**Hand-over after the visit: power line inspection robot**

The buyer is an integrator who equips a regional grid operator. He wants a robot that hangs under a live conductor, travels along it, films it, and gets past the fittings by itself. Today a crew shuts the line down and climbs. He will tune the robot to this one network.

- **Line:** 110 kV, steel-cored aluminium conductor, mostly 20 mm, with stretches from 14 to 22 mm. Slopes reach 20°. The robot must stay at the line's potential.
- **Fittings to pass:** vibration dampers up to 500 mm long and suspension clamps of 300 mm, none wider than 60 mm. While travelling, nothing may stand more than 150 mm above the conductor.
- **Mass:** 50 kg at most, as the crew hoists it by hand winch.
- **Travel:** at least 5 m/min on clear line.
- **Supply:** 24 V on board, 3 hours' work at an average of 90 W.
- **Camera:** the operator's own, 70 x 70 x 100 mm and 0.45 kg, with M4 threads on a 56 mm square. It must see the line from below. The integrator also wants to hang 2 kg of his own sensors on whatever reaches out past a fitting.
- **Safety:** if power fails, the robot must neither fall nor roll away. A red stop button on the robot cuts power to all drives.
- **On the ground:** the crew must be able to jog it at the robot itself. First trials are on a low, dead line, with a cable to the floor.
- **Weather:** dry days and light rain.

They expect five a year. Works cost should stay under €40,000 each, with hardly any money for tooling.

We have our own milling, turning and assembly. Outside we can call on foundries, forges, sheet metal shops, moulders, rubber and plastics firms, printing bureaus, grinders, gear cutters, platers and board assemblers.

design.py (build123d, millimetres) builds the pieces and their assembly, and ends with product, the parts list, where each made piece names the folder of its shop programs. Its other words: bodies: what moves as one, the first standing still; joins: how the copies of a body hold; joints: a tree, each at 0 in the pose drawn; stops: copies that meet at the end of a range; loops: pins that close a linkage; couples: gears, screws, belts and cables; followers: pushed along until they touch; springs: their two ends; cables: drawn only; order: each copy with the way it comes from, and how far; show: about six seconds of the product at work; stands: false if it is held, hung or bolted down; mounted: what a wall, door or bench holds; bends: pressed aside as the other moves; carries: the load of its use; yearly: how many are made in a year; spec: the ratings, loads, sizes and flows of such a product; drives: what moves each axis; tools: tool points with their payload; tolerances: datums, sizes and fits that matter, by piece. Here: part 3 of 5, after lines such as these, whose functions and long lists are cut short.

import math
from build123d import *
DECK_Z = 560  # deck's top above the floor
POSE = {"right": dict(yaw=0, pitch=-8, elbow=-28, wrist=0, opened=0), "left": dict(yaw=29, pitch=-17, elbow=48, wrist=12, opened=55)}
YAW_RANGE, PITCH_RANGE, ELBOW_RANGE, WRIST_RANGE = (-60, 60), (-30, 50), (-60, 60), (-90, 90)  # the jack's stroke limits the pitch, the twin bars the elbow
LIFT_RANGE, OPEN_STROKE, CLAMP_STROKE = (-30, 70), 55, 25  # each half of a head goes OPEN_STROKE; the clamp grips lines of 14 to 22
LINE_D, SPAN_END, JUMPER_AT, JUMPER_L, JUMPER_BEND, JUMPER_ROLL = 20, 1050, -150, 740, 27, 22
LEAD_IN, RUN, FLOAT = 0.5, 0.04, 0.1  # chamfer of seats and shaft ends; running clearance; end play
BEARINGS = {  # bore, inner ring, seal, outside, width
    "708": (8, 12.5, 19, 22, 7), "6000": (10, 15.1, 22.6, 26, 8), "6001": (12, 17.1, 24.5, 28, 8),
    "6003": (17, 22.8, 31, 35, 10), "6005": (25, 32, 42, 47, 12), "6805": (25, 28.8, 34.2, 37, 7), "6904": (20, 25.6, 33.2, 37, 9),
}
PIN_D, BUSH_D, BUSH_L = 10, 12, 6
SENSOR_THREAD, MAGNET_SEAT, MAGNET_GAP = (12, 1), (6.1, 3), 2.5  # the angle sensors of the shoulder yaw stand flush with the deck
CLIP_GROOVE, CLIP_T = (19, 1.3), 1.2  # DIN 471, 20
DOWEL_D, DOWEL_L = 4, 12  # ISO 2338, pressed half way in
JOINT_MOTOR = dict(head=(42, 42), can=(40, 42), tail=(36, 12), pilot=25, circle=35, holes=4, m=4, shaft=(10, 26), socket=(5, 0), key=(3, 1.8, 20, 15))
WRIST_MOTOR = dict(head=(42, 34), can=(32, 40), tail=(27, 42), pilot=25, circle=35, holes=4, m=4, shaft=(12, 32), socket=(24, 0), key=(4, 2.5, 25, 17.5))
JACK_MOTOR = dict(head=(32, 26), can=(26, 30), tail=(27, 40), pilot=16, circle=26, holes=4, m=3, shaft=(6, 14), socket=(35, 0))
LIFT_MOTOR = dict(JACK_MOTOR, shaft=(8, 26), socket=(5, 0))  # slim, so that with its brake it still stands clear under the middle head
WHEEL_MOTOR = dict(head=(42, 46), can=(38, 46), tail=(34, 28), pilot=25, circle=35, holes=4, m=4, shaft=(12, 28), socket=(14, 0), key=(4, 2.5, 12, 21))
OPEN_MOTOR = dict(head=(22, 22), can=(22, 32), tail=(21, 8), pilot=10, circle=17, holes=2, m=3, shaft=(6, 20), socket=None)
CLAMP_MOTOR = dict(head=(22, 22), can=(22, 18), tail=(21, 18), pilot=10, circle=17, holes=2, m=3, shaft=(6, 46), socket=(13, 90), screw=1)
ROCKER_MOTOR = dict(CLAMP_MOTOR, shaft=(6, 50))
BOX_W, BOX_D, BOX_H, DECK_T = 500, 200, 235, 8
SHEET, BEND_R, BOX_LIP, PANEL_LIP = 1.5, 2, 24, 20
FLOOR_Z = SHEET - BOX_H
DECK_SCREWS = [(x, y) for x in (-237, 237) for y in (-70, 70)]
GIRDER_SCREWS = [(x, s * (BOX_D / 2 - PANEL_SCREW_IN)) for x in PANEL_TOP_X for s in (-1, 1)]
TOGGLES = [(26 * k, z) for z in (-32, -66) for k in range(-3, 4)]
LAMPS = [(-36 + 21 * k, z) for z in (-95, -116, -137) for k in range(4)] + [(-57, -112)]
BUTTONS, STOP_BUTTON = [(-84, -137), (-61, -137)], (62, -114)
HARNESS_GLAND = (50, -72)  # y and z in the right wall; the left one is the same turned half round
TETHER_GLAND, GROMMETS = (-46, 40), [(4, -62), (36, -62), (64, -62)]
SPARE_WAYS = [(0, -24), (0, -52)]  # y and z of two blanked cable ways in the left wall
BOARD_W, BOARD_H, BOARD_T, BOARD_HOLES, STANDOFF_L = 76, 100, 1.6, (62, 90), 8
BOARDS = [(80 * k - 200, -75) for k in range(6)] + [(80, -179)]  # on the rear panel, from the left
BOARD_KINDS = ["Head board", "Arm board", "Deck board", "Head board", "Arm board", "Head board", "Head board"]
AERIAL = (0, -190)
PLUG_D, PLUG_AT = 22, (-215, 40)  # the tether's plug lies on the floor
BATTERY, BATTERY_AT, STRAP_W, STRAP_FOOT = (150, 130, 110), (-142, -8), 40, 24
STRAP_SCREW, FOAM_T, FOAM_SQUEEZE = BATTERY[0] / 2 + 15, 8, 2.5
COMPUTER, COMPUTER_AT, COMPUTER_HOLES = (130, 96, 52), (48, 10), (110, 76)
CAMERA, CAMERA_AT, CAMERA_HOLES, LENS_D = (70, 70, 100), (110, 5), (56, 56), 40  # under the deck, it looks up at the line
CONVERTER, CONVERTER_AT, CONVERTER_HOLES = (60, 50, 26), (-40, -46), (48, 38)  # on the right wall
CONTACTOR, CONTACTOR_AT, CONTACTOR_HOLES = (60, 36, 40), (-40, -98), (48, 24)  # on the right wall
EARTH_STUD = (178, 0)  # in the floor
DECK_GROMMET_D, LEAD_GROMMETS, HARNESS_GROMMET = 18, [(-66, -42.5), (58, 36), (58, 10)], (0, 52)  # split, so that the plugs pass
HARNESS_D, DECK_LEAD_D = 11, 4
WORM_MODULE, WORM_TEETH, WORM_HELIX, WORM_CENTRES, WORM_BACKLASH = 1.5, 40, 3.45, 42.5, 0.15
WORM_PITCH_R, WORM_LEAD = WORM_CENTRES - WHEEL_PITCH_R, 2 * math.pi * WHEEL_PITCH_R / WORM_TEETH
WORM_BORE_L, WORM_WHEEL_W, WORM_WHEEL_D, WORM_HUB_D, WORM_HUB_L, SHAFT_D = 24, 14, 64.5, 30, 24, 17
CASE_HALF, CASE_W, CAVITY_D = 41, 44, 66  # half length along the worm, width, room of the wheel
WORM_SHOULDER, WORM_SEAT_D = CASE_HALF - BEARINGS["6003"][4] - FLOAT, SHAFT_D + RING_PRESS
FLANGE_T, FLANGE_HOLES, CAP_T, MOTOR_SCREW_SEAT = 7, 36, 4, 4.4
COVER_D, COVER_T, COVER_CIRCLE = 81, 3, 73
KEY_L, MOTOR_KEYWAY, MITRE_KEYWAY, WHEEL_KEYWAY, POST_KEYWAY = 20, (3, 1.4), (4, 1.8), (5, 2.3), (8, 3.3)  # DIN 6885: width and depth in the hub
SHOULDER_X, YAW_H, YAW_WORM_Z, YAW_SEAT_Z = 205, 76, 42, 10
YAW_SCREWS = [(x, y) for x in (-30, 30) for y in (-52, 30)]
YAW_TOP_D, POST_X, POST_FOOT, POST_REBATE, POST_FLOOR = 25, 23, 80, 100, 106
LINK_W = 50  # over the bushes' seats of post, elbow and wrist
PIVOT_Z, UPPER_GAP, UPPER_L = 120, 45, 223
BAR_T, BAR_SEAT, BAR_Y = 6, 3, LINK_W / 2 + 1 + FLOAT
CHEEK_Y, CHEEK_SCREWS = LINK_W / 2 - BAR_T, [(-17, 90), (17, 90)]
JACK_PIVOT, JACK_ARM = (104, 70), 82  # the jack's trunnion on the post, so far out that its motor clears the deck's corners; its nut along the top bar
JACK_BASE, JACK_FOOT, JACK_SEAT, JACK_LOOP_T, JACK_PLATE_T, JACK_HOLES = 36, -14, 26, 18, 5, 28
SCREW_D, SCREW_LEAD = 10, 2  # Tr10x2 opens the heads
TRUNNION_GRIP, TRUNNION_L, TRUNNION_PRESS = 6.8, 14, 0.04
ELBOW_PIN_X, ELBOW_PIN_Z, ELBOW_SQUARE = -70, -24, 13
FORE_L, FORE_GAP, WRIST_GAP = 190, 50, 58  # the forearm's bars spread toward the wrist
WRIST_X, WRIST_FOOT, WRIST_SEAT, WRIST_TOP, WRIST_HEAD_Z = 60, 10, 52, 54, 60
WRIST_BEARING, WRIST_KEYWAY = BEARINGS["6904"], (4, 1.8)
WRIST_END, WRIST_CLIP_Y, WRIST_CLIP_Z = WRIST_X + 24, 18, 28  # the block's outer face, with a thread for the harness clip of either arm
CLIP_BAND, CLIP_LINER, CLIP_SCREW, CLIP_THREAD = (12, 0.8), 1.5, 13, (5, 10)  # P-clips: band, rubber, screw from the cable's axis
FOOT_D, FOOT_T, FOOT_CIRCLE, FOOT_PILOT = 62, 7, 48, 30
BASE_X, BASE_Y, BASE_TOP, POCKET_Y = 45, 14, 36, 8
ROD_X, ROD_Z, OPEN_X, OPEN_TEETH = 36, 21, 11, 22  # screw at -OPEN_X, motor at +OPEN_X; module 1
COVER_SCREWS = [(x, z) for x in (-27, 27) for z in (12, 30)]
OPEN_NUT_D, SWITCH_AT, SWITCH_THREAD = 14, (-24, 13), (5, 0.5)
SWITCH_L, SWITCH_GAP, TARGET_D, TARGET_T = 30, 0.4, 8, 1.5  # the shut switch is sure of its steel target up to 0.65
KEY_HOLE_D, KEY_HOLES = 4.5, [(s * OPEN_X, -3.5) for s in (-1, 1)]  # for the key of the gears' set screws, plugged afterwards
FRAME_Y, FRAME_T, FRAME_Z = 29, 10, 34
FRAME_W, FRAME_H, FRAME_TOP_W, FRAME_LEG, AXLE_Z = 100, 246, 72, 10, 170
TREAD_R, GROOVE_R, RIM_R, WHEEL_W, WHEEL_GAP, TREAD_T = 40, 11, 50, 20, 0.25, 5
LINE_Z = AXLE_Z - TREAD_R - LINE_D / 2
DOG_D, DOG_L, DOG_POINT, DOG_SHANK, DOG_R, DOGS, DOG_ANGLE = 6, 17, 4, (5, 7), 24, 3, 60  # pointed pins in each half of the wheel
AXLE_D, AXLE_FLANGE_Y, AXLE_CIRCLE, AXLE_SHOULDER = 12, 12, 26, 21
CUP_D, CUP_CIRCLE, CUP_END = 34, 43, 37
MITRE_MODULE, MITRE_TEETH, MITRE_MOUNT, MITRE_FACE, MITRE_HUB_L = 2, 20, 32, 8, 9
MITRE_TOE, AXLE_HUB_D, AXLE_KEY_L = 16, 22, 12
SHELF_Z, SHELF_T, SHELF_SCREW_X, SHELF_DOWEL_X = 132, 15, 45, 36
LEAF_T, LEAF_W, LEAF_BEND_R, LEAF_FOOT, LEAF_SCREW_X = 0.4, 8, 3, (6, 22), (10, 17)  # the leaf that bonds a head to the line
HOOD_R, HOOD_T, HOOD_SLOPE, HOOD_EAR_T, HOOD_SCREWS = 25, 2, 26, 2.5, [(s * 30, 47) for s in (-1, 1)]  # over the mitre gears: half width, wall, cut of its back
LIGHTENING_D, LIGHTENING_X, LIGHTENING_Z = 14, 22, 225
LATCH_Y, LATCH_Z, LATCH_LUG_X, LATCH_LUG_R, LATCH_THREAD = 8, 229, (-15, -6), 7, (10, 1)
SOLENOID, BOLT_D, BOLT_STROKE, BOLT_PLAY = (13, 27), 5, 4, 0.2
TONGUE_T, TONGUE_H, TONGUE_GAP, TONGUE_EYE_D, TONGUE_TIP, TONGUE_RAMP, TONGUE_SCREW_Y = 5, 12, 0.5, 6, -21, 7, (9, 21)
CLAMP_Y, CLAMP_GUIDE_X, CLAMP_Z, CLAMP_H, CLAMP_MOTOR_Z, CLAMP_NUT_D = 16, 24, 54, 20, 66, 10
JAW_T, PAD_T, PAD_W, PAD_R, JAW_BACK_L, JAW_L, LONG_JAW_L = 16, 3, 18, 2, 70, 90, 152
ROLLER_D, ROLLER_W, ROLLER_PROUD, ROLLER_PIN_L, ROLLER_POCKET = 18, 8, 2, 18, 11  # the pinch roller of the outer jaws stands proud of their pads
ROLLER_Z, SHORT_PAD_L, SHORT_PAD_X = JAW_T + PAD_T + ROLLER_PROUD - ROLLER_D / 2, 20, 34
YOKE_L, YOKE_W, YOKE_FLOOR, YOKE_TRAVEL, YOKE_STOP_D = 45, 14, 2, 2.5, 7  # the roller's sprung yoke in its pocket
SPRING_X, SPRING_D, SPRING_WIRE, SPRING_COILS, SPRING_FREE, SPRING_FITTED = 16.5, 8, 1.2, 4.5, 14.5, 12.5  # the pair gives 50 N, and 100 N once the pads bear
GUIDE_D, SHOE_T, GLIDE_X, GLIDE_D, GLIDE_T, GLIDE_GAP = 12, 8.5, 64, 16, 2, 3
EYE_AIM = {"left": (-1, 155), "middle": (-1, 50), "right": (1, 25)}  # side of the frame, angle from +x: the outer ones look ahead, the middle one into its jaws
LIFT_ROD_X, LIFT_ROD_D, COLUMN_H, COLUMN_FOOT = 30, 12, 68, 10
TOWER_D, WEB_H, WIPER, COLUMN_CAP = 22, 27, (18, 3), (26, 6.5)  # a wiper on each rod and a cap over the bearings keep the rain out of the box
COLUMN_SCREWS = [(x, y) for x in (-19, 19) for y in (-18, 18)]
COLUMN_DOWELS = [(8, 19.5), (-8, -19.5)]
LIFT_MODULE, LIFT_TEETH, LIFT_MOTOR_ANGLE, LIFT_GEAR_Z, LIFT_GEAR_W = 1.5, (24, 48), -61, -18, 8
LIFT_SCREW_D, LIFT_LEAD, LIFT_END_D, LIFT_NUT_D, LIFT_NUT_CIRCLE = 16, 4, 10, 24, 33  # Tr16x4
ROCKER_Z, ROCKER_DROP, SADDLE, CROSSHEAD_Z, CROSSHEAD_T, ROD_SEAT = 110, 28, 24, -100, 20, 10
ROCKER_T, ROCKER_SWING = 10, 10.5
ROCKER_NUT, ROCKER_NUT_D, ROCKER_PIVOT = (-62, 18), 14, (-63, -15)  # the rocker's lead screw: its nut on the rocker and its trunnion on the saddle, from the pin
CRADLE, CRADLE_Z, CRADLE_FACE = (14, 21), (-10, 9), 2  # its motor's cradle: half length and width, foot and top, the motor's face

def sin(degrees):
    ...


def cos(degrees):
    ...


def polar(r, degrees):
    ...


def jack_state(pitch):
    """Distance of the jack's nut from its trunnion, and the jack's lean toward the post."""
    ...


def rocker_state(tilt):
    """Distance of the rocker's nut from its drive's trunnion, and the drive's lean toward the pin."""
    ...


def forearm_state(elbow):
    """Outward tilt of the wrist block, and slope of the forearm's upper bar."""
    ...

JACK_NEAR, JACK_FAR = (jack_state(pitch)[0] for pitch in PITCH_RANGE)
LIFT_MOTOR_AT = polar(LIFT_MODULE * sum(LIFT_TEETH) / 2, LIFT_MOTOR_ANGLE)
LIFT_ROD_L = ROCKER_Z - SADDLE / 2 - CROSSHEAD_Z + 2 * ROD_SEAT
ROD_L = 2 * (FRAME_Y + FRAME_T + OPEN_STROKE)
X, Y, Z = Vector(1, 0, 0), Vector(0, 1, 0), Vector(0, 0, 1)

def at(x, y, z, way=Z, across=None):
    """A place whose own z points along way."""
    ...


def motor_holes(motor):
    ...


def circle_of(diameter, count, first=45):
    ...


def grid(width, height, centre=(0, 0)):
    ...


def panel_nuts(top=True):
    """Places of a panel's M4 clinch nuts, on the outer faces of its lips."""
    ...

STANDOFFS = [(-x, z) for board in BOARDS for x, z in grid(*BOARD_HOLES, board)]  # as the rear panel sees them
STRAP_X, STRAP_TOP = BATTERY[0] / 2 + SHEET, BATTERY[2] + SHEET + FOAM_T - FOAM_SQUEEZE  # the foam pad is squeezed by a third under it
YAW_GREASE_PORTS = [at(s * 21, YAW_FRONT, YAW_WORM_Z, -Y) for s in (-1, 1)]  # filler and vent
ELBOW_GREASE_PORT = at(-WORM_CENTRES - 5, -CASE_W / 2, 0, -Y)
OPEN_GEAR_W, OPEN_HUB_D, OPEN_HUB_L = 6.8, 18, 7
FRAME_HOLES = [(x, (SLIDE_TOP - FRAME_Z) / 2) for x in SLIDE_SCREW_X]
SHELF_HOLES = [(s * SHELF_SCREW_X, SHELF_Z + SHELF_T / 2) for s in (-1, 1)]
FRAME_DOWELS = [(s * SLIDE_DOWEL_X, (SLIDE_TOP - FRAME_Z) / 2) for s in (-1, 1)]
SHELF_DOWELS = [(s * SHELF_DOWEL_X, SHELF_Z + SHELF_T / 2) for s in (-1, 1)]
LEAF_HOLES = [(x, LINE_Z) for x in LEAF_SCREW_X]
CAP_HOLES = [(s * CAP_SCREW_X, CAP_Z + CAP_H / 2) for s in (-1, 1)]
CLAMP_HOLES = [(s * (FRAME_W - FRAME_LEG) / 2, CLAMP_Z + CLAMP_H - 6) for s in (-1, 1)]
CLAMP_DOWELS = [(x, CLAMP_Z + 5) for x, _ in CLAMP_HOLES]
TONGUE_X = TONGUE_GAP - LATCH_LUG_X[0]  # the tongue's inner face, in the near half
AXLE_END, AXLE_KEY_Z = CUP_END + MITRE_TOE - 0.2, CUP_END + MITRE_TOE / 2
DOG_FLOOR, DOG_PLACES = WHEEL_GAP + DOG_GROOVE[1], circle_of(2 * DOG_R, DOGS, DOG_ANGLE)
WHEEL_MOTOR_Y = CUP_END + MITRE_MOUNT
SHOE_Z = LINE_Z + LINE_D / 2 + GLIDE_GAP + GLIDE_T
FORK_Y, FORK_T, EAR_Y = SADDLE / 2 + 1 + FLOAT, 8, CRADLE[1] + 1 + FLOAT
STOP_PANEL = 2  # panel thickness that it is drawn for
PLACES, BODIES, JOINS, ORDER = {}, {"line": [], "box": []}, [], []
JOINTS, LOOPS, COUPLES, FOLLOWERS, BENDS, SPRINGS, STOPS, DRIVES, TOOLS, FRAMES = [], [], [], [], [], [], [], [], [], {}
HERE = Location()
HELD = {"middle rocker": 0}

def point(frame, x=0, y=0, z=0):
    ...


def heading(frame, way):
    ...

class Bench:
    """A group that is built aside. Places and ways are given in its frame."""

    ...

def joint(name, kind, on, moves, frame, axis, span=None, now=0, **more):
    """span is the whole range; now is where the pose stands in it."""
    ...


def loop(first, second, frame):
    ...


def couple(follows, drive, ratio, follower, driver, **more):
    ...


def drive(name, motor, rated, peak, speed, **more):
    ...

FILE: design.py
def stop(name, where, first, second):
    STOPS.append({"joint": name, "at": round(where, 3), "between": [first, second]})


def spots(points, z, way=Z):
    return [at(x, y, z, way) for x, y in points]


def sideways(points, y, way):
    return [at(x, y, z, way) for x, z in points]


def flanged_motor(label, frame, body, name, sizes, turning, spin=0, kind=None):
    """A keyed 42 mm gearmotor on its flange, whose top is frame's z = 0."""
    unit = Bench(f"{label} motor", frame, body)
    motor = unit.motor(name, Pos(0, 0, -FLANGE_T), turning, spin, kind)
    size, depth, length, middle = sizes["key"]
    key = f"Key {size}x{size}" + (f"x{length}" if length > KEY_L else "")
    unit.on(turning, Rot(0, 0, spin)).put(key, at(sizes["shaft"][0] / 2 - depth, 0, middle - FLANGE_T, X, Z), join=(motor[1], "press"))
    unit.put("Motor flange", HERE, travel=45)
    unit.put("Cap screw M4x8", *spots(motor_holes(JOINT_MOTOR), -MOTOR_SCREW_SEAT))
    FRAMES[f"{label} motor"] = (body, frame * Pos(0, 0, -FLANGE_T))
    return unit, motor


def fit_worm(bench, label, axis, wheel_place, motor_name, clocked=0):
    """The worm is screwed in past the wheel with one bearing; the other comes from the far end. axis: z along the worm from the motor, x toward the wheel."""
    frame, turning, width = bench.frame * axis, f"{label} worm", BEARINGS["6003"][4]
    key = heading(axis.inverse() * wheel_place, X)
    spin = WORM_TEETH * math.degrees(math.atan2(key[2], key[0]))
    unit, inside = Bench(turning, frame, bench.body), bench.on(bench.body, axis)
    worm = unit.on(turning).put("Worm", Rot(0, 0, spin))
    rings = [unit.bearing("6003", Pos(0, 0, -WORM_SHOULDER - width), turning, -Z, 15)]
    inside.take(unit, -Z, 85, lead=WORM_LEAD, at=point(frame))
    rings.append(inside.bearing("6003", Pos(0, 0, WORM_SHOULDER), turning, Z, 15))
    JOINS.extend([ring, worm, "press"] for ring in rings)
    inside.put("Worm cap", at(0, 0, CASE_HALF, -Z), way=Z)
    inside.put("Button screw M4x10", *spots(grid(FLANGE_HOLES, FLANGE_HOLES), CASE_HALF + CAP_T))
    flange, motor = flanged_motor(label, frame * Pos(0, 0, -CASE_HALF) * Rot(0, 0, clocked), bench.body, motor_name, JOINT_MOTOR, turning, spin - clocked, "Joint gearmotor")
    inside.take(flange, -Z, 30)
    inside.put("Cap screw M4x14", *spots(grid(FLANGE_HOLES, FLANGE_HOLES), -CASE_HALF - FLANGE_T, -Z))
    joint(turning, "hinge", bench.body, turning, frame, Z)
    return worm, motor


def fit_cover(bench, label, piece, bearing, place, turning):
    unit = Bench(label, bench.frame * place, bench.body)
    cover = unit.put(piece, HERE)
    inner = unit.bearing(bearing, Pos(0, 0, -BEARINGS[bearing][4]), turning, -Z, 20, cover)
    outside = bench.on(bench.body, place)
    outside.take(unit, Z, 50)
    outside.put("Countersunk screw M3x8", *spots(circle_of(COVER_CIRCLE, 4), COVER_T))
    return inner


def fit_bushes(bench, housing, pins, y=LINK_W / 2):
    bench.put("Flanged bush", *[at(x, s * y, z, Y * s) for s in (-1, 1) for x, z in pins], travel=12, join=(housing, "press"))


def fit_pin(bench, body, x, z):
    bench.on(body).put("Link pin", at(x, 0, z, Y), travel=65)


def fit_clip(bench, side, place):
    """Anchors the end of a harness."""
    bench.put("Harness clip", place)
    bench.put("Button screw M5x10", place * Pos(0, 0, 2 * CLIP_BAND[1]))
    FRAMES[f"{side} clip"] = (bench.body, bench.frame * place * Pos(-CLIP_SCREW, 0, HARNESS_D / 2 + CLIP_LINER + CLIP_BAND[1]))


def fit_bar(bench, body, piece, frame, side, pins):
    """frame: x along the bar from its first pivot."""
    bars = Bench(bench.name, frame, body, bench.steps)
    bars.put(piece, at(0, side * BAR_Y, 0, Y * side), travel=15)
    bars.put("Button screw M5x10", *[at(x, side * (BAR_Y + BAR_T), 0, Y * side) for x in pins])
    return bars


def build_half(side, name, frame, far, carrier):
    """One half of a head with its half of the wheel; y points outward. The far one has the wheel's drive, the near one the clamp."""
    body, wheel = f"{side} {name} half", f"{side} wheel" if far else f"{side} idler wheel"
    half, outer = Bench(body, frame, body), FRAME_Y + FRAME_T
    plate = half.put("Half frame", HERE)
    half.take(carrier, -Y, 40)
    half.put("Button screw M4x18", *sideways(FRAME_HOLES, outer, Y))
    if far:
        BENDS.append([half.put("Bonding leaf", HERE, way=-Y), "Conductor-1"])
        half.put("Button screw M3x6", *sideways(LEAF_HOLES, FRAME_Y - LEAF_T, -Y))
        half.put("Frame grommet", at(LIGHTENING_X, outer, LIGHTENING_Z, Y), join=(plate, "snap"))  # for the latch's lead
    if side == "middle" and not far:
        shoe = Bench("brake shoe", frame, body)
        shoe.put("Brake shoe", HERE)
        shoe.put("Glide", *[at(s * GLIDE_X, 0, SHOE_Z, -Z) for s in (-1, 1)])
        half.take(shoe, -Y, 30)
        half.put("Button screw M4x18", *sideways(SHELF_HOLES, outer, Y))
    axis = at(0, 0, AXLE_Z, Y, Z)
    hub = half.on(body, axis)
    cup = Bench(f"{body} cup", hub.frame, body)
    cup.put("Axle cup", HERE)
    rings = [cup.bearing("6001", Pos(0, 0, AXLE_SHOULDER + k * BEARINGS["6001"][4]), wheel, Z, 20) for k in (0, 1)]
    hub.take(cup, -Z, 15)
    hub.put("Button screw M4x12", *spots(circle_of(CUP_CIRCLE, 4), FRAME_Y - 5, -Z))
    touching = 2 * math.degrees(math.asin((DOG_D + RUN) / 2 / DOG_R))
    turning = Bench(wheel, hub.frame * Rot(0, 0, 0 if far else touching - 2 * DOG_ANGLE), wheel)
    core, tread = turning.put("Wheel hub", HERE), turning.put("Wheel tread", HERE, way=-Z)
    shaft = turning.put("Drive axle" if far else "Idler axle", HERE)
    turning.put("Cap screw M4x12", *spots(circle_of(AXLE_CIRCLE, 3, 0), WHEEL_GAP + 4.5, -Z))
    dogs = turning.put("Wheel dog", *spots(DOG_PLACES, DOG_FLOOR, -Z), join=(core, "glue"))
    if not far:
        turning.put("Nose bush", Pos(0, 0, WHEEL_GAP + LEAD_IN), way=-Z, join=(core, "press"))
    JOINS.extend([[tread, core, "overmould"], *[[ring, shaft, "press"] for ring in rings]])
    hub.take(turning, -Z, 50)
    joint(wheel, "hinge", body, wheel, hub.frame, Z * (1 if far else -1))
    half.put("Latch cap" if far else "Frame cap", HERE, way=-Y)
    half.put("Button screw M4x18", *sideways(CAP_HOLES, outer, Y))
    if far:
        spin, pinion = 180 / MITRE_TEETH, f"{side} wheel pinion"
        keyed = hub.on(wheel)
        keyed.put("Key 4x4", at(AXLE_D / 2 - 2.5, 0, AXLE_KEY_Z, X, Z), travel=15, join=(shaft, "press"))
        gear = keyed.put("Axle mitre gear", Pos(0, 0, CUP_END), travel=20)
        keyed.put("Large washer M5", Pos(0, 0, CUP_END + MITRE_TOE))
        keyed.put("Button screw M5x8", Pos(0, 0, CUP_END + MITRE_TOE + 1.2))
        unit = Bench(f"{side} wheel drive", frame, body)
        shelf = unit.put("Wheel motor shelf", HERE)
        unit.put("Dowel 4x12", *sideways(SHELF_DOWELS, outer + DOWEL_L / 2, -Y), join=(shelf, "press"))
        upright = unit.on(body, Pos(0, WHEEL_MOTOR_Y, 0) * Rot(0, 0, 180 * (side != "left")))
        ring = upright.bearing("6805", Pos(0, 0, SHELF_Z + SHELF_T - BEARINGS["6805"][4]), pinion, Z, 15, shelf)
        top = upright.on(pinion, Pos(0, 0, AXLE_Z - MITRE_MOUNT) * Rot(0, 0, spin))
        driver = top.put("Motor mitre gear", HERE, join=(ring, "press"))
        flange, motor = flanged_motor(f"{side} wheel", upright.frame * Pos(0, 0, SHELF_Z), body, "Wheel gearmotor", WHEEL_MOTOR, pinion, spin)
        upright.take(flange, -Z, 30)
        upright.put("Cap screw M4x14", *spots(grid(FLANGE_HOLES, FLANGE_HOLES), SHELF_Z - FLANGE_T, -Z))
        half.take(unit, Y, 40)
        half.put("Button screw M4x18", *sideways(SHELF_HOLES, FRAME_Y, -Y))
        half.put("Mitre gear hood", HERE, way=Y, travel=70)
        half.put("Cap screw M3x8", *spots(HOOD_SCREWS, SHELF_Z + SHELF_T + HOOD_EAR_T))
        joint(pinion, "hinge", body, pinion, top.frame, Z)
        couple(pinion, wheel, -1, driver, gear)
        drive(wheel, motor, 8, 10, 150, brake=True)
        out, angle = EYE_AIM[side]
        x, z = CLAMP_HOLES[out > 0]
        half.put("Head camera", at(x, FRAME_Y, z, -Y, Vector(cos(angle), 0, sin(angle))))
        half.put("Button screw M4x18", at(x, outer, z, Y))
        FRAMES[f"{side} camera"] = (body, PLACES["Head camera"][-1])
    else:
        hub.on(wheel).put("Large washer M5", Pos(0, 0, CUP_END))
        hub.on(wheel).put("Button screw M5x10", Pos(0, 0, CUP_END + 1.2))
        half.put("Latch tongue", HERE, way=X)
        half.put("Button screw M4x14", *[at(TONGUE_X + TONGUE_T, y, LATCH_Z, X) for y in TONGUE_SCREW_Y])
        fit_clamp(half, side)
    return half, tread, dogs

def fit_roller(moving, side, piece):
    """The yoke is held down on its springs while the roller's pin is pressed in through the jaw's wall."""
    body, seats = f"{side} roller yoke", [(s * SPRING_X, 0) for s in (-1, 1)]
    springs = moving.put("Roller spring", *spots(seats, YOKE_FLOOR))
    yoke = moving.on(body).put("Roller yoke", HERE)
    moving.on(f"{side} roller").put("Pinch roller", at(0, 0, ROLLER_Z, Y), way=Z)
    pin = moving.on(body).put("Dowel 4x18", at(0, ROLLER_PIN_L / 2, ROLLER_Z, -Y), join=(yoke, "press"))
    joint(body, "slide", moving.body, body, moving.frame * Pos(0, 0, ROLLER_Z), -Z, (0, YOKE_TRAVEL))
    joint(f"{side} roller", "hinge", body, f"{side} roller", moving.frame * Pos(0, 0, ROLLER_Z), Y)
    stop(body, 0, pin, piece)
    stop(body, YOKE_TRAVEL, yoke, piece)
    for spring, spot in zip(springs, seats):
        SPRINGS.append({"copy": spring, "from": [moving.body, point(moving.frame, *spot, YOKE_FLOOR)], "to": [body, point(moving.frame, *spot, YOKE_FLOOR + SPRING_FITTED)]})


def fit_clamp(half, side):
    long, outer, jaw_body, screw_body = side == "middle", FRAME_Y + FRAME_T, f"{side} jaw", f"{side} clamp screw"
    unit, guides = Bench(f"{side} clamp", half.frame, half.body), [(s * CLAMP_GUIDE_X, CLAMP_Y) for s in (-1, 1)]
    bracket = unit.put("Clamp bracket", HERE)
    unit.put("Guide bush", *spots(guides, CLAMP_Z), way=-Z, join=(bracket, "press"))
    unit.put("Dowel 4x12", *sideways(CLAMP_DOWELS, FRAME_Y - DOWEL_L / 2, Y), join=(bracket, "press"))
    face = Pos(0, CLAMP_Y, CLAMP_MOTOR_Z)
    motor = unit.motor("Clamp screw drive", face, screw_body, travel=55)
    unit.put("Cap screw M3x8", *[face * p for p in spots(motor_holes(CLAMP_MOTOR), CLAMP_Z + CLAMP_H - 4.4 - CLAMP_MOTOR_Z)])
    moving = Bench(jaw_body, half.frame * Pos(0, 0, CLAMP_Z + CLAMP_H), jaw_body)
    piece = moving.put("Long clamp jaw" if long else "Clamp jaw", HERE)
    moving.put("Guide pin", *spots(guides, 0, -Z), join=(piece, "press"))
    nut = moving.put("Clamp nut", at(0, CLAMP_Y, 2, -Z), join=(piece, "glue"))
    if long:
        moving.put("Long jaw pad", Pos(0, 0, JAW_T), join=(piece, "glue"))
    else:
        moving.put("Jaw pad", *[Pos(s * SHORT_PAD_X, 0, JAW_T) for s in (-1, 1)], join=(piece, "glue"))
        fit_roller(moving, side, piece)
    unit.take(moving, Z, 60)
    washers = unit.on(jaw_body).put("Large washer M6", *spots(guides, CLAMP_Z - CLAMP_STROKE, -Z))
    unit.on(jaw_body).put("Button screw M6x12", *spots(guides, CLAMP_Z - CLAMP_STROKE - 1.6, -Z))
    half.take(unit, -Y, 40)
    half.put("Button screw M4x18", *sideways(CLAMP_HOLES, outer, Y))
    name = f"{side} clamp"
    joint(name, "slide", half.body, jaw_body, half.frame * face, Z, (0, CLAMP_STROKE), after=SWUNG_ASIDE[side])  # on the line it stalls before its stop
    joint(screw_body, "hinge", half.body, screw_body, half.frame * face, Z)
    couple(screw_body, name, -360 / CLAMP_MOTOR["screw"], motor[1], nut, unit=True)
    drive(name, motor, 500, 700, 4)  # the screw gives 660 N, or 800 N at the board's limit of 0.85 A, and locks itself; the guides take an eighth
    stop(name, 0, piece, bracket)
    stop(name, CLAMP_STROKE, washers[0], bracket)
    FRAMES[f"{side} clamp motor"] = (half.body, half.frame * face)


def fit_latch(far, side):
    """The bolt stays shot without power. It is drawn while the other heads carry the robot, and only until the halves have parted."""
    name, place = f"{side} latch", at(LATCH_LUG_X[1], LATCH_Y, FRAME_Z + LATCH_Z, X)
    case, bolt = far.copy("Latch solenoid", place), far.on(f"{name} bolt").copy("Latch bolt", place)
    far.step([case, bolt], X, 60)
    joint(name, "slide", far.body, f"{name} bolt", far.frame * place, Z, (0, BOLT_STROKE))
    drive(name, (case, bolt), 2, 2, 100)
    for end in (0, BOLT_STROKE):
        stop(name, end, bolt, case)


def build_head(side, frame, opened):
    body, screw_body, pinion_body = f"{side} head", f"{side} opening screw", f"{side} opening pinion"
    head = Bench(body, frame, body)
    base = head.put("Head base", HERE)
    head.put("Switch target", at(SWITCH_AT[0], BASE_Y - TARGET_T, SWITCH_AT[1], Y), join=(base, "glue"))
    head.put("Flanged bush", at(-OPEN_X, POCKET_Y, ROD_Z, -Y), join=(base, "press"))
    face = at(OPEN_X, BASE_Y, ROD_Z, -Y)
    motor = head.motor("Opening gearmotor", face, pinion_body, 90)
    head.put("Cap screw M3x8", *[face * p for p in spots(motor_holes(OPEN_MOTOR), BUSH_L - 3.2)])
    gear_place = lambda x: at(x, (OPEN_GEAR_W + OPEN_HUB_L) / 2, ROD_Z, -Y, Z)
    set_screw = lambda flat: at(flat + 4, 0, OPEN_GEAR_W + OPEN_HUB_L / 2, X)
    small = Bench(pinion_body, frame * gear_place(OPEN_X), pinion_body)
    pinion = small.put("Opening pinion", HERE)
    small.put("Set screw M4x4", set_screw(OPEN_MOTOR["shaft"][0] * 3 / 8))
    head.take(small, -Y, 30)
    spindle = Bench(screw_body, frame * gear_place(-OPEN_X) * Rot(0, 0, 180 / OPEN_TEETH), screw_body)
    screw = spindle.put("Opening screw", Pos(0, 0, (OPEN_GEAR_W + OPEN_HUB_L) / 2))
    gear = spindle.put("Opening gear", HERE, travel=100)
    spindle.put("Set screw M4x4", set_screw(SCREW_D / 2 - 1))
    head.take(spindle, -Y, 125)
    lid = Bench(f"{side} gear cover", frame, body)
    cover = lid.put("Head gear cover", HERE)
    lid.put("Flanged bush", at(-OPEN_X, -POCKET_Y, ROD_Z, Y), join=(cover, "press"))
    head.take(lid, -Y, 90)
    head.put("Countersunk screw M3x12", *sideways(COVER_SCREWS, -BASE_Y, -Y))
    head.put("Sealing plug", *spots(KEY_HOLES, BASE_TOP), join=(base, "press"))
    head.put("Head rod", *[at(s * ROD_X, 0, ROD_Z, -Y) for s in (-1, 1)], travel=130)
    head.put("Set screw M4x6", *[Pos(s * ROD_X, 3, ROD_Z + (PIN_D - RUN) / 2 + 6) for s in (-1, 1)])
    joint(screw_body, "hinge", body, screw_body, frame * Pos(-OPEN_X, 0, ROD_Z), Y)
    joint(pinion_body, "hinge", body, pinion_body, frame * Pos(OPEN_X, 0, ROD_Z), Y)
    dogs, first = {}, (SWUNG_ASIDE[side] if opened else {}) | {f"{side} latch": BOLT_STROKE}
    for name, s in (("near", -1), ("far", 1)):
        shifted, way = frame * Pos(0, s * opened, 0), Y * s
        carrier = Bench(f"{side} {name} slide", shifted, f"{side} {name} half")
        slide = carrier.put(f"{name.title()} slide", HERE)
        carrier.put("Rod bush", *[at(k * ROD_X, s * BASE_Y, ROD_Z, way) for k in (-1, 1)], join=(slide, "press"))
        carrier.put("Dowel 4x12", *[at(x, s * (FRAME_Y - DOWEL_L / 2), FRAME_Z + z, way) for x, z in FRAME_DOWELS], join=(slide, "press"))
        if s > 0:
            carrier.put("Proximity switch", at(SWITCH_AT[0], BASE_Y + SWITCH_GAP, SWITCH_AT[1], Y), travel=40)
            carrier.put("Switch nut", at(SWITCH_AT[0], FRAME_Y + FRAME_T, SWITCH_AT[1], Y, Z))
        half, tread, dogs[name] = build_half(side, name, shifted * Rot(0, 0, 90 - 90 * s) * Pos(0, 0, FRAME_Z), s > 0, carrier)
        head.take(half, way, 90 - opened)
        # The half slides on freely; then its nut is spun down the standing screw into its seat, so that both halves shut together
        nut = Bench(head.name, shifted, half.body, head.steps).put("Right-hand opening nut" if s < 0 else "Left-hand opening nut", at(-OPEN_X, s * FRAME_Y, ROD_Z, way), travel=80 - opened, join=(slide, "glue"))
        washers = head.put("Large washer M5", *[at(k * ROD_X, s * ROD_L / 2, ROD_Z, way) for k in (-1, 1)])
        head.put("Button screw M5x10", *[at(k * ROD_X, s * (ROD_L / 2 + 1.2), ROD_Z, way) for k in (-1, 1)])
        moves = f"{side} opening" if s < 0 else f"{side} far opening"
        joint(moves, "slide", body, half.body, shifted * Pos(0, s * FRAME_Y, ROD_Z), way, (0, OPEN_STROKE), opened, **({"after": first} if s < 0 else {}))
        stop(moves, -opened, slide, cover if s < 0 else base)
        stop(moves, OPEN_STROKE - opened, slide, washers[0])
        if s < 0:
            couple(screw_body, moves, 360 / SCREW_LEAD, screw, nut, unit=True)
            drive(moves, motor, 200, 300, 11)
        else:
            couple(moves, screw_body, SCREW_LEAD / 360, nut, screw, unit=True)
        FRAMES[f"{side} {name} half"] = (half.body, shifted)
    fit_latch(head.on(f"{side} far half", Pos(0, opened, 0)), side)
    couple(pinion_body, screw_body, -1, pinion, gear)
    if not opened:
        FOLLOWERS.append({"joint": f"{side} idler wheel", "between": [dogs["near"][0], *dogs["far"]], "pushed": True})
    FRAMES[f"{side} head"], FRAMES[f"{side} opening motor"] = (body, frame), (body, frame * face)
    return head, tread


def arm_frames(side):
    """Frames of the yaw axis, the post, the upper arm's tie, the elbow, the forearm, the wrist block and the head."""
    pose, back = POSE[side], 180 * (side == "left")
    foot = Pos(SHOULDER_X * (-1 if back else 1), 0, DECK_Z)
    post = foot * Rot(0, 0, back + pose["yaw"])
    x, z = polar(UPPER_L, pose["pitch"])
    elbow = post * Pos(x - ELBOW_PIN_X, 0, PIVOT_Z + z - ELBOW_PIN_Z)
    x, z = polar(FORE_L, pose["elbow"])
    wrist = elbow * Pos(x, 0, z) * Rot(0, forearm_state(pose["elbow"])[0], 0)
    head = wrist * Pos(WRIST_X, 0, WRIST_HEAD_Z) * Rot(0, 0, back + pose["wrist"])
    return foot, post, post * Pos(0, 0, PIVOT_Z) * Rot(0, -pose["pitch"], 0), elbow, elbow * Rot(0, -pose["elbow"], 0), wrist, head


WORM_DRIVE = (40, 55, 11)


def fit_shoulder(robot, side):
    foot, post_frame = arm_frames(side)[:2]
    name, body, out = f"{side} shoulder yaw", f"{side} post", 1 if side == "right" else -1
    gearbox = Bench(f"{side} yaw gearbox", foot, "box")
    gearbox.put("Yaw housing", HERE)
    shaft_place = foot.inverse() * post_frame * Rot(0, 0, 90)
    lower = gearbox.bearing("6003", Pos(0, 0, YAW_SEAT_Z), body, Z, 80)
    unit = Bench(f"{side} yaw shaft", foot * shaft_place, body)
    shaft = unit.put("Yaw shaft", HERE)
    holder = unit.put("Magnet holder", HERE, way=-Z, join=(shaft, "glue"))
    unit.put("Sensor magnet", Pos(0, 0, MAGNET_GAP), way=-Z, join=(holder, "glue"))
    unit.put("Key 5x5", at(SHAFT_D / 2 - 3, 0, YAW_WORM_Z - 1, X, Z), join=(shaft, "press"))
    wheel = unit.put("Worm wheel", Pos(0, 0, YAW_WORM_Z), way=-Z, travel=60)
    unit.put("Yaw spacer", Pos(0, 0, YAW_SEAT_Z + BEARINGS["6003"][4]), way=-Z, travel=35)
    gearbox.take(unit, Z, 80)
    upper = fit_cover(gearbox, f"{side} yaw cover", "Yaw cover", "6005", Pos(0, 0, YAW_H), body)
    JOINS.extend([[lower, shaft, "press"], [upper, shaft, "press"]])
    worm, motor = fit_worm(gearbox, f"{side} yaw", at(0, -WORM_CENTRES, YAW_WORM_Z, X * out), shaft_place, "Yaw gearmotor", 90 * (out < 0))
    gearbox.put("Button screw M5x6", *YAW_GREASE_PORTS)
    deck = Bench(robot.name, foot, "box", robot.steps)
    deck.take(gearbox, Z, 30)
    deck.put("Countersunk screw M6x20", *spots(YAW_SCREWS, -DECK_T, -Z))
    deck.put("Angle sensor", HERE, way=-Z)
    deck.put("Sensor nut", at(0, 0, -DECK_T, -Z))
    deck.on(body, shaft_place).put("Key 8x7", at(YAW_TOP_D / 2 - 4, 0, (POST_FOOT + POST_FLOOR) / 2, X, Z), join=(shaft, "press"))
    joint(name, "hinge", "box", body, foot * Pos(0, 0, YAW_WORM_Z), Z, YAW_RANGE, POSE[side]["yaw"])
    couple(f"{side} yaw worm", name, -out * WORM_TEETH, worm, wheel)
    drive(name, motor, *WORM_DRIVE)


def build_jack(side, frame, reach):
    body, screw_body, nut_body = f"{side} jack", f"{side} jack screw", f"{side} jack nut"
    jack = Bench(body, frame, body)
    case = jack.put("Jack frame", HERE)
    nut = jack.on(nut_body).put("Jack nut", at(0, 0, reach, Y, Z), travel=55)
    unit = Bench(screw_body, frame, body)
    screw = unit.on(screw_body).put("Jack screw", HERE)
    width = BEARINGS["708"][4]
    for k in (1, 2):
        JOINS.append([unit.bearing("708", Pos(0, 0, JACK_SEAT - k * width), screw_body, -Z), screw, "press"])
    unit.on(screw_body).put("Thin nut M8", Pos(0, 0, JACK_SEAT - 2 * width - 4), way=-Z)
    jack.take(unit, -Z, 195)
    jack.put("Jack spacer", Pos(0, 0, JACK_FOOT), way=-Z)
    power = Bench(f"{side} jack motor", frame, body)
    power.put("Jack plate", Pos(0, 0, JACK_FOOT))
    face = Pos(0, 0, JACK_FOOT - JACK_PLATE_T)
    motor = power.motor("Jack gearmotor", face, screw_body)
    power.put("Cap screw M3x8", *spots(motor_holes(JACK_MOTOR), JACK_FOOT - 3.2))
    power.on(screw_body).put("Jack coupling", HERE)
    power.on(screw_body).put("Set screw M4x4", at(JACK_MOTOR["shaft"][0] * 3 / 8 + 4, 0, JACK_FOOT + 5, X))
    jack.take(power, -Z, 30)
    jack.put("Cap screw M3x12", *spots(grid(JACK_HOLES, JACK_HOLES), JACK_FOOT - JACK_PLATE_T, -Z))
    jack.put("Trunnion pin", *[at(0, s * (JACK_BASE / 2 - FLOAT - TRUNNION_GRIP), 0, Y * s) for s in (-1, 1)], join=(case, "press"))
    joint(f"{side} jack swing", "hinge", f"{side} post", body, frame, Y)
    joint(f"{side} jack", "slide", body, nut_body, frame * Pos(0, 0, reach), Z, (JACK_NEAR, JACK_FAR), reach, after=HELD)
    joint(screw_body, "hinge", body, screw_body, frame, Z)
    couple(screw_body, f"{side} jack", -360 / SCREW_LEAD, screw, nut)
    stop(f"{side} jack", JACK_NEAR - reach, nut, case)
    stop(f"{side} jack", JACK_FAR - reach, nut, case)
    FRAMES[f"{side} jack motor"] = (body, frame * face)
    return jack, motor


def build_elbow(side, frame):
    name, body, forearm = f"{side} elbow", f"{side} elbow housing", f"{side} forearm"
    gearbox = Bench(body, frame, body)
    housing = gearbox.put("Elbow housing", HERE)
    pins = {f"{side} upper arm tie": (ELBOW_PIN_X, ELBOW_PIN_Z), f"{side} upper arm": (ELBOW_PIN_X, ELBOW_PIN_Z + UPPER_GAP), f"{side} forearm tie": (0, FORE_GAP)}
    fit_bushes(gearbox, housing, pins.values())
    shaft_place = Rot(0, -POSE[side]["elbow"], 0) * at(0, 0, 0, Y)
    rings = [fit_cover(gearbox, f"{side} first elbow cover", "Elbow cover", "6003", at(0, -CASE_W / 2, 0, -Y), forearm)]
    unit = Bench(f"{side} elbow shaft", frame * shaft_place, forearm)
    shaft = unit.put("Elbow shaft", HERE)
    unit.put("Key 5x5", at(SHAFT_D / 2 - 3, 0, 0, X, Z), join=(shaft, "press"))
    wheel = unit.put("Worm wheel", HERE, travel=50)
    gearbox.take(unit, Y, 60)
    rings.append(fit_cover(gearbox, f"{side} second elbow cover", "Elbow cover", "6003", at(0, CASE_W / 2, 0, Y), forearm))
    JOINS.extend([ring, shaft, "press"] for ring in rings)
    worm, motor = fit_worm(gearbox, name, Pos(-WORM_CENTRES, 0, 0), shaft_place, "Elbow gearmotor", 180 * (side == "right"))
    gearbox.put("Button screw M5x6", ELBOW_GREASE_PORT)
    for link, pin in pins.items():
        fit_pin(gearbox, link, *pin)
    joint(name, "hinge", body, forearm, frame, -Y, ELBOW_RANGE, POSE[side]["elbow"], after=HELD)
    couple(f"{name} worm", name, WORM_TEETH, worm, wheel)
    drive(name, motor, *WORM_DRIVE)
    return gearbox


def build_wrist(side, frame, head_frame):
    name, body = f"{side} wrist", f"{side} wrist block"
    head, _ = build_head(side, head_frame, POSE[side]["opened"])
    spindle = head.put("Wrist spindle", HERE, way=-Z)
    head.put("Countersunk screw M5x12", *spots(circle_of(FOOT_CIRCLE, 4), -5, -Z))
    wrist = Bench(body, frame, body)
    housing = wrist.put("Wrist block", HERE)
    fit_bushes(wrist, housing, [(0, 0), (0, WRIST_GAP)])
    axis, width = wrist.on(body, Pos(WRIST_X, 0, 0)), WRIST_BEARING[4]
    upper = axis.bearing("6904", Pos(0, 0, WRIST_SEAT - width), head.body, -Z, 55)
    axis.put("Wrist spacer", Pos(0, 0, WRIST_FOOT + FLOAT + width), way=-Z, travel=45)
    axis.on(head.body).put("Wrist inner spacer", Pos(0, 0, WRIST_FOOT + FLOAT + width), way=-Z, travel=45)
    lower = axis.bearing("6904", Pos(0, 0, WRIST_FOOT + FLOAT), head.body, -Z, 25)
    JOINS.extend([[upper, spindle, "press"], [lower, spindle, "press"]])
    axis.take(head, Z, 65)
    axis.on(head.body).put("Circlip 20", Pos(0, 0, WRIST_FOOT + FLOAT - CLIP_T), way=-Z, join=(spindle, "snap"))
    spin = 180 * (side == "left") + POSE[side]["wrist"]
    flange, motor = flanged_motor(name, axis.frame * Pos(0, 0, WRIST_FOOT) * Rot(0, 0, 180), body, "Wrist gearmotor", WRIST_MOTOR, head.body, spin + 180)
    axis.take(flange, -Z, 40)
    axis.put("Cap screw M4x14", *spots(grid(FLANGE_HOLES, FLANGE_HOLES), WRIST_FOOT - FLANGE_T, -Z))
    rear = 1 if side == "right" else -1
    fit_clip(wrist, side, at(WRIST_END, rear * WRIST_CLIP_Y, WRIST_CLIP_Z, X, -Y * rear))
    fit_pin(wrist, f"{side} forearm", 0, 0)
    fit_pin(wrist, f"{side} forearm tie", 0, WRIST_GAP)
    joint(name, "hinge", body, head.body, axis.frame * Pos(0, 0, WRIST_SEAT - width), Z, WRIST_RANGE, POSE[side]["wrist"], after=SWUNG_ASIDE[side])
    drive(name, motor, 16, 22, 22)  # the board's 0.78 A give 22 N m at most, which is 115 MPa on the key
    TOOLS.append({"on": BODIES[head.body][0], "at": point(head_frame, z=BASE_TOP), "payload_kg": 2})
    return wrist


def fit_arm(robot, side):
    _, post_frame, tie_frame, elbow_frame, fore_frame, wrist_frame, head_frame = arm_frames(side)
    pose, body = POSE[side], f"{side} post"
    upper, tie, forearm, fore_tie = (f"{side} {link}" for link in ("upper arm", "upper arm tie", "forearm", "forearm tie"))
    upper_frame = post_frame * Pos(0, 0, PIVOT_Z + UPPER_GAP) * Rot(0, -pose["pitch"], 0)
    fore_tie_frame = elbow_frame * Pos(0, 0, FORE_GAP) * Rot(0, -forearm_state(pose["elbow"])[1], 0)
    reach, lean = jack_state(pose["pitch"])
    arm = Bench(robot.name, post_frame, body, robot.steps)
    post = arm.put("Shoulder post", HERE, travel=40)
    arm.put("Large washer M8", Pos(0, 0, POST_FLOOR), travel=80)
    arm.put("Button screw M8x16", Pos(0, 0, POST_FLOOR + 1.5), travel=90)
    fit_bushes(arm, post, [(0, PIVOT_Z), (0, PIVOT_Z + UPPER_GAP)])
    fit_pin(arm, tie, 0, PIVOT_Z)
    fit_pin(arm, upper, 0, PIVOT_Z + UPPER_GAP)
    jack, motor = build_jack(side, post_frame * Pos(JACK_PIVOT[0], 0, JACK_PIVOT[1]) * Rot(0, -lean, 0), reach)
    for s in (1, -1):
        unit = Bench(f"{side} {'first' if s > 0 else 'second'} cheek", post_frame, body)
        cheek = unit.put("Jack cheek", Pos(0, s * (CHEEK_Y + BAR_T / 2), 0))
        unit.put("Flanged bush", at(JACK_PIVOT[0], s * CHEEK_Y, JACK_PIVOT[1], -Y * s), join=(cheek, "press"))
        arm.take(unit, Y * s, 30)
        arm.put("Button screw M6x16", *sideways(CHEEK_SCREWS, s * LINK_W / 2, Y * s))
        if s > 0:
            arm.take(jack, -Y, 70)
    for s in (1, -1):
        fit_bar(arm, upper, "Upper arm bar", upper_frame, s, (0,))
        fit_bar(arm, tie, "Upper arm bar", tie_frame, s, (0,))
        if s > 0:
            arm.take(build_elbow(side, elbow_frame), -Y, 70)
    for link, frame in ((upper, upper_frame), (tie, tie_frame)):
        Bench(robot.name, frame, link, robot.steps).put("Button screw M5x10", *[at(UPPER_L, s * (BAR_Y + BAR_T), 0, Y * s) for s in (1, -1)])
    for s in (1, -1):
        fit_bar(arm, fore_tie, "Forearm tie bar", fore_tie_frame, s, (0,))
        bars = fit_bar(arm, forearm, "Forearm drive bar", fore_frame, s, ())
        bars.put("Large washer M6", at(0, s * (BAR_Y + BAR_T), 0, Y * s))
        bars.put("Button screw M6x12", at(0, s * (BAR_Y + BAR_T + 1.6), 0, Y * s))
        if s > 0:
            arm.take(build_wrist(side, wrist_frame, head_frame), -Y, 70)
    for link, frame in ((forearm, fore_frame), (fore_tie, fore_tie_frame)):
        Bench(robot.name, frame, link, robot.steps).put("Button screw M5x10", *[at(FORE_L, s * (BAR_Y + BAR_T), 0, Y * s) for s in (1, -1)])
    joint(f"{side} shoulder pitch", "hinge", body, upper, upper_frame, -Y, PITCH_RANGE, pose["pitch"], after=HELD)
    joint(tie, "hinge", body, tie, tie_frame, -Y)
    joint(f"{side} elbow carrier", "hinge", tie, f"{side} elbow housing", tie_frame * Pos(UPPER_L, 0, 0), -Y)
    joint(fore_tie, "hinge", f"{side} elbow housing", fore_tie, fore_tie_frame, -Y)
    joint(f"{side} wrist carrier", "hinge", forearm, f"{side} wrist block", wrist_frame, -Y)
    loop(upper, f"{side} jack nut", upper_frame * Pos(JACK_ARM, 0, 0))
    loop(upper, f"{side} elbow housing", upper_frame * Pos(UPPER_L, 0, 0))
    loop(fore_tie, f"{side} wrist block", fore_tie_frame * Pos(FORE_L, 0, 0))
    drive(f"{side} shoulder pitch", motor, 45, 70, 6, brake=True)  # at -30 degrees, where its lever is shortest, the jack's 1190 N give 47 N m; with the arm level twice that
    FRAMES[f"{side} elbow"], FRAMES[f"{side} wrist"] = (f"{side} elbow housing", elbow_frame), (f"{side} wrist block", wrist_frame)


BOX = Pos(0, 0, DECK_Z)
CHARGER_AT, CHARGER_WAY = (14, -70, -289), Vector(-0.63, 0, -0.78)  # the socket hangs on its lead under the box
LINE_SLOPE, LINE_OVER_PIN = forearm_state(POSE["right"]["elbow"])[0], ROCKER_DROP + FRAME_Z + LINE_Z
ON_LINE = (arm_frames("right")[-1] * Pos(0, 0, FRAME_Z + LINE_Z)).position
LIFTED = ON_LINE.Z + ON_LINE.X * math.tan(math.radians(LINE_SLOPE)) - LINE_OVER_PIN / cos(LINE_SLOPE) - DECK_Z - ROCKER_Z
ROCKER = BOX * Pos(0, 0, ROCKER_Z + LIFTED) * Rot(0, LINE_SLOPE, 0)
LINE = ROCKER * Pos(0, 0, LINE_OVER_PIN)
LET_GO = {side: {f"{side} latch": BOLT_STROKE, f"{side} opening": OPEN_STROKE} for side in ("middle", "right")}
CLEAR_OF_LINE = {
    "left": {"left shoulder pitch": -12, "left elbow": -100},
    "right": {**LET_GO["right"], "right shoulder pitch": -20, "right elbow": -30, "right shoulder yaw": -30},
}
SWUNG_ASIDE = {"left": {"left shoulder yaw": -70}, "middle": LET_GO["middle"], "right": {**LET_GO["right"], "right shoulder yaw": -55, "right elbow": 50}}


def fit_rocker_drive(carriage, head, saddle, rocker):
    """A self-locking lead screw from the saddle to the rocker. Returns the way in which it points."""
    body, screw_body, nut_body, (px, pz) = "rocker drive", "rocker screw", "rocker nut", ROCKER_PIVOT
    reach, lean = rocker_state(LINE_SLOPE)
    frame = carriage.frame * Pos(px, 0, pz) * Rot(0, lean, 0)
    unit, face = Bench(body, frame, body), Pos(0, 0, CRADLE_FACE)
    cradle = unit.put("Rocker cradle", HERE)
    fit_bushes(unit, cradle, [(0, 0)], CRADLE[1])
    motor = unit.motor("Rocker screw drive", face, screw_body, travel=70)
    unit.put("Cap screw M3x8", *spots(motor_holes(ROCKER_MOTOR), CRADLE_Z[1] - 3.4))
    carriage.take(unit, -X, 40)
    for s in (-1, 1):
        carriage.put("Trunnion pin", at(px, s * (EAR_Y + TRUNNION_GRIP), pz, -Y * s), way=Y * s, join=(saddle, "press"))
    nut = Bench(head.name, frame, nut_body, head.steps).put("Rocker nut", at(0, 0, reach, Y, Z), travel=50)
    near, far = (rocker_state(s * ROCKER_SWING)[0] for s in (-1, 1))
    joint("rocker drive swing", "hinge", carriage.body, body, frame, Y)
    joint("rocker jack", "slide", body, nut_body, frame * Pos(0, 0, reach), Z, (near, far), reach)
    joint(screw_body, "hinge", body, screw_body, frame, Z)
    couple(screw_body, "rocker jack", -360 / ROCKER_MOTOR["screw"], motor[1], nut)
    loop(head.body, nut_body, frame * Pos(0, 0, reach))
    for end in (near, far):
        stop("rocker jack", end - reach, rocker, saddle)
    drive("middle rocker", motor, 38, 48, 3.6)
    FRAMES["rocker motor"] = (body, frame * face)
    return Vector(heading(frame, Z))


def fit_middle(robot):
    """Column, lift, rocker and middle head. Returns the tread that drives along the line."""
    rods, screw_body, gear_body = "lift rods", "lift screw", "lift motor gear"
    unit = Bench("column", BOX, "box")
    column = unit.put("Lift column", HERE)
    unit.put("Lift bush", *[at(s * LIFT_ROD_X, 0, z, way) for z, way in ((15, -Z), (COLUMN_H - WIPER[1] - LEAD_IN - 15, Z)) for s in (-1, 1)], join=(column, "press"))
    unit.put("Rod wiper", *[Pos(s * LIFT_ROD_X, 0, COLUMN_H - WIPER[1]) for s in (-1, 1)], join=(column, "press"))
    rings = [unit.bearing("6000", Pos(0, 0, k * BEARINGS["6000"][4]), screw_body, -Z, 25) for k in (1, 0)]
    robot.put("Dowel 4x12", *spots(COLUMN_DOWELS, -DOWEL_L / 2), way=-Z, join=("Deck-1", "press"))
    robot.take(unit, Z, 20)
    robot.put("Cap screw M5x18", *spots(COLUMN_SCREWS, COLUMN_FOOT), travel=70)
    face = at(*LIFT_MOTOR_AT, 0, -Z)
    gear_turn = Rot(0, 0, LIFT_MOTOR_ANGLE + 180)
    motor = robot.motor("Lift gearmotor", face, gear_body, -LIFT_MOTOR_ANGLE - 180)
    robot.put("Cap screw M3x8", *[face * p for p in spots(motor_holes(LIFT_MOTOR), DECK_T - MOTOR_SCREW_SEAT)])
    spindle = Bench(screw_body, BOX * Rot(0, 0, LIFT_MOTOR_ANGLE + 180 / LIFT_TEETH[0]), screw_body)
    screw = spindle.put("Lift screw", HERE)
    gear = spindle.put("Lift gear", Pos(0, 0, LIFT_GEAR_Z), travel=40)
    spindle.put("Set screw M4x6", at(LIFT_END_D / 2 - 1 + 6, 0, (LIFT_GEAR_Z + LIFT_GEAR_W) / 2, X))
    big = robot.on(gear_body, Pos(*LIFT_MOTOR_AT, LIFT_GEAR_Z + LIFT_GEAR_W) * gear_turn * Rot(180, 0, 0))
    driver = big.put("Lift motor gear", HERE)
    big.put("Set screw M4x6", at(LIFT_MOTOR["shaft"][0] * 3 / 8 + 6, 0, LIFT_GEAR_W + 4.5, X), travel=12)
    robot.take(spindle, -Z, 50)
    JOINS.extend([ring, screw, "press"] for ring in rings)
    robot.on(screw_body).put("Large washer M5", Pos(0, 0, 2 * BEARINGS["6000"][4]))
    robot.on(screw_body).put("Button screw M5x10", Pos(0, 0, 2 * BEARINGS["6000"][4] + 1.2))
    robot.put("Column cap", Pos(0, 0, WEB_H), join=(column, "press"))
    head, tread = build_head("middle", ROCKER * Pos(0, 0, ROCKER_DROP), 0)
    rocker = head.put("Rocker", HERE, way=-Z)
    head.put("Countersunk screw M5x16", *spots(circle_of(FOOT_CIRCLE, 4), -ROCKER_T, -Z))
    carriage = Bench(rods, BOX * Pos(0, 0, ROCKER_Z + LIFTED), rods)
    saddle = carriage.put("Saddle", HERE)
    fit_bushes(carriage, saddle, [(0, 0)], SADDLE / 2)
    carriage.put("Lift rod", *[Pos(s * LIFT_ROD_X, 0, ROD_SEAT - SADDLE / 2 - LIFT_ROD_L / 2) for s in (-1, 1)], way=-Z)
    carriage.put("Cap screw M6x18", *[Pos(s * LIFT_ROD_X, 0, SADDLE / 2 - 7) for s in (-1, 1)])
    screw_way = fit_rocker_drive(carriage, head, saddle, rocker)
    robot.take(carriage, Z, 220)
    lower = robot.on(rods, Pos(0, 0, CROSSHEAD_Z + LIFTED))
    sleeves = lower.put("Lift stop sleeve", *[Pos(s * LIFT_ROD_X, 0, 0) for s in (-1, 1)], way=-Z, travel=90)
    unit = Bench("crosshead", lower.frame, rods)
    crosshead = unit.put("Crosshead", HERE)
    nut = unit.put("Lift nut", HERE)
    unit.put("Button screw M4x10", *spots(circle_of(LIFT_NUT_CIRCLE, 4), 4))
    lower.take(unit, -Z, 80)
    lower.put("Cap screw M6x18", *[at(s * LIFT_ROD_X, 0, -CROSSHEAD_T, -Z) for s in (-1, 1)])
    robot.take(head, screw_way, 45)  # the drive is run, and draws its screw into the nut
    pin = Bench(robot.name, ROCKER, head.body, robot.steps)
    pin.put("Rocker pin", at(0, 0, 0, Y), travel=50)
    pin.put("Large washer M5", *[at(0, s * (FORK_Y + FORK_T), 0, Y * s) for s in (-1, 1)], travel=12)
    pin.put("Button screw M5x10", *[at(0, s * (FORK_Y + FORK_T + 1.2), 0, Y * s) for s in (-1, 1)], travel=15)
    fit_clip(pin, "middle", at(0, FOOT_D / 2, ROCKER_DROP - ROCKER_T / 2, Y, Z))
    joint("middle rocker", "hinge", head.body, rods, ROCKER, -Y, (-ROCKER_SWING, ROCKER_SWING), LINE_SLOPE, after=CLEAR_OF_LINE["right"] | CLEAR_OF_LINE["left"])
    joint("middle lift", "slide", rods, "box", BOX, -Z, LIFT_RANGE, LIFTED, after=SWUNG_ASIDE["right"] | SWUNG_ASIDE["left"])
    joint(screw_body, "hinge", "box", screw_body, BOX, Z)
    joint(gear_body, "hinge", "box", gear_body, BOX * face, -Z)
    couple(screw_body, "middle lift", -360 / LIFT_LEAD, screw, nut, unit=True)
    couple(gear_body, screw_body, -LIFT_TEETH[0] / LIFT_TEETH[1], driver, gear)
    drive("middle lift", motor, 540, 700, 22, brake=True)  # 0.86 N m on the screw, which is 42% efficient; the brake holds it with 1.8 N m
    stop("middle lift", LIFT_RANGE[0] - LIFTED, saddle, column)
    stop("middle lift", LIFT_RANGE[1] - LIFTED, sleeves[0], "Deck-1")
    for s in (-1, 1):
        stop("middle rocker", s * ROCKER_SWING - LINE_SLOPE, rocker, saddle)
    FRAMES["lift motor"] = ("box", BOX * face)
    return tread


def build_panel(name, place):
    unit = Bench(name.lower(), BOX * place, "box")
    sheet = unit.put(name, HERE)
    unit.put("Clinch nut M4", *[p * at(0, 0, -SHEET, -Z) for p in panel_nuts()], travel=8, join=(sheet, "press"))
    return unit, sheet

def fit_box(robot):
    box = Bench("box", BOX, "box")
    body = box.put("Box body", HERE)
    box.put("Clinch nut M6", *spots(DECK_SCREWS, -DECK_T - SHEET, -Z), travel=8, join=(body, "press"))
    wall = BOX_W / 2
    box.put("Floor grommet", *spots(GROMMETS, -BOX_H, -Z), join=(body, "snap"))
    box.put("Blanking grommet", *[at(-wall, *p, -X) for p in SPARE_WAYS], join=(body, "snap"))
    box.put("Earth stud M4", Pos(*EARTH_STUD, -BOX_H), way=-Z, join=(body, "press"))
    box.put("Ring terminal", Pos(*EARTH_STUD, FLOOR_Z) * Rot(0, 0, 90))  # the paint is masked under it
    box.put("Nut M4", Pos(*EARTH_STUD, FLOOR_Z + 0.8))
    box.put("Computer", Pos(*COMPUTER_AT, FLOOR_Z) * Rot(0, 0, 180), travel=20)
    box.put("Button screw M4x8", *spots(grid(*COMPUTER_HOLES, COMPUTER_AT), -BOX_H, -Z))
    for piece, centre, holes in (("Converter", CONVERTER_AT, CONVERTER_HOLES), ("Contactor", CONTACTOR_AT, CONTACTOR_HOLES)):
        box.put(piece, at(wall - SHEET, *centre, -X), travel=20)
        box.put("Button screw M4x8", *[at(wall, y, z, X) for y, z in grid(*holes, centre)])
    box.put("Battery", Pos(*BATTERY_AT, FLOOR_Z) * Rot(0, 0, 180), way=-Y, travel=180)
    unit = Bench("battery strap", BOX * Pos(*BATTERY_AT, FLOOR_Z), "box")
    strap = unit.put("Battery strap", HERE)
    unit.put("Clinch nut M4", *[Pos(s * STRAP_SCREW, 0, SHEET) for s in (-1, 1)], join=(strap, "press"))
    unit.put("Battery pad", Pos(0, 0, STRAP_TOP - SHEET - FOAM_T), way=-Z, travel=120, join=(strap, "glue"))
    box.take(unit, Y, 140)
    box.put("Button screw M4x8", *[at(BATTERY_AT[0] + s * STRAP_SCREW, BATTERY_AT[1], -BOX_H, -Z) for s in (-1, 1)])
    for place in (*[at(s * wall, s * HARNESS_GLAND[0], HARNESS_GLAND[1], X * s) for s in (-1, 1)], at(*TETHER_GLAND, -BOX_H, -Z)):
        box.put("Cable gland M20", place)
        box.put("Gland nut M20", place * at(0, 0, -SHEET, -Z), travel=10)
    robot.take(box, -Z, 240)
    robot.put("Cap screw M6x14", *spots(DECK_SCREWS, 0), travel=20)

    front, sheet = build_panel("Front panel", Pos(0, -BOX_D / 2, 0))
    front.put("Power switch", *[at(x, 0, z, -Y, Z) for x, z in TOGGLES[:1]], way=Y)
    front.put("Toggle switch", *[at(x, 0, z, -Y, Z) for x, z in TOGGLES[1:]], way=Y)
    front.put("Toggle nut", *sideways(TOGGLES, 0, -Y))
    front.put("Push button", *sideways(BUTTONS, 0, -Y), way=Y)
    front.put("Button nut", *sideways(BUTTONS, 0, -Y))
    front.put("Lamp", *sideways(LAMPS, 0, -Y))
    front.put("Panel nut M8", *sideways(LAMPS, SHEET, Y))
    button = at(STOP_BUTTON[0], 0, STOP_BUTTON[1], -Y)
    front.step([front.copy("Stop button body", button), front.copy("Stop button head", button)], -Y, 30)
    front.put("Stop button nut", button * Pos(0, 0, STOP_PANEL - SHEET), way=Y)
    front.put("Stop button contacts", button, way=Y)
    rear, sheet = build_panel("Rear panel", Pos(0, BOX_D / 2, 0) * Rot(0, 0, 180))
    rear.put("Standoff M3x8", *sideways(STANDOFFS, 0, Y), way=-Y, join=(sheet, "press"))
    for kind, (x, z) in zip(BOARD_KINDS, BOARDS):
        rear.put(kind, at(-x, STANDOFF_L, z, Y, -X))
    rear.put("Button screw M3x6", *sideways(STANDOFFS, STANDOFF_L + BOARD_T, Y))
    rear.put("Aerial", at(AERIAL[0], 0, AERIAL[1], -Y))
    rear.put("Panel nut M8", at(AERIAL[0], SHEET, AERIAL[1], Y))
    for unit, s in ((rear, 1), (front, -1)):
        robot.take(unit, Y * s, 60)
        Bench(robot.name, unit.frame, "box", robot.steps).put("Button screw M4x8", *[p * Pos(0, 0, SHEET) for p in panel_nuts(top=False)])
    robot.put("Button screw M4x12", *spots(GIRDER_SCREWS, 0), travel=20)


def assemble():
    robot = Bench("robot", BOX, "box")
    deck = robot.put("Deck", HERE)
    robot.put("Lead grommet", *spots(LEAD_GROMMETS, 0), join=(deck, "snap"))
    robot.put("Harness grommet", Pos(*HARNESS_GROMMET), join=(deck, "snap"))
    robot.put("Inspection camera", at(*CAMERA_AT, -DECK_T, -Z))  # its face is bedded in sealant
    robot.put("Button screw M4x14", *spots(grid(*CAMERA_HOLES, CAMERA_AT), 0))
    for side in POSE:
        fit_shoulder(robot, side)
    tread = fit_middle(robot)
    for side in POSE:
        fit_arm(robot, side)
    fit_box(robot)
    robot.put("Charging socket", at(*CHARGER_AT, CHARGER_WAY, Y))
    Bench(robot.name, HERE, "line", robot.steps).put("Tether plug", at(*PLUG_AT, PLUG_D / 2, -X))
    parts = {-1: ("near half", "idler wheel", "jaw", "roller yoke", "roller", "clamp screw"), 1: ("far half", "wheel", "wheel pinion", "latch bolt")}
    opened = {copy: [0, s * OPEN_STROKE, 0] for side in ("middle", "right") for s in parts for part in parts[s] for copy in BODIES.get(f"{side} {part}", ())}
    line = Bench(robot.name, LINE, "line", robot.steps).put("Conductor", Rot(-JUMPER_ROLL, 0, 0), way=Z, travel=200, aside=opened)  # the robot is hung up with its heads open
    joint("travel", "slide", "line", "middle head", LINE, X, (-30, 260), comes_out=True, after=CLEAR_OF_LINE["left"])
    COUPLES.append({"follows": "travel", "drive": "middle wheel", "between": [line, tread], "friction": True})
    ORDER.extend(robot.steps)


assemble()
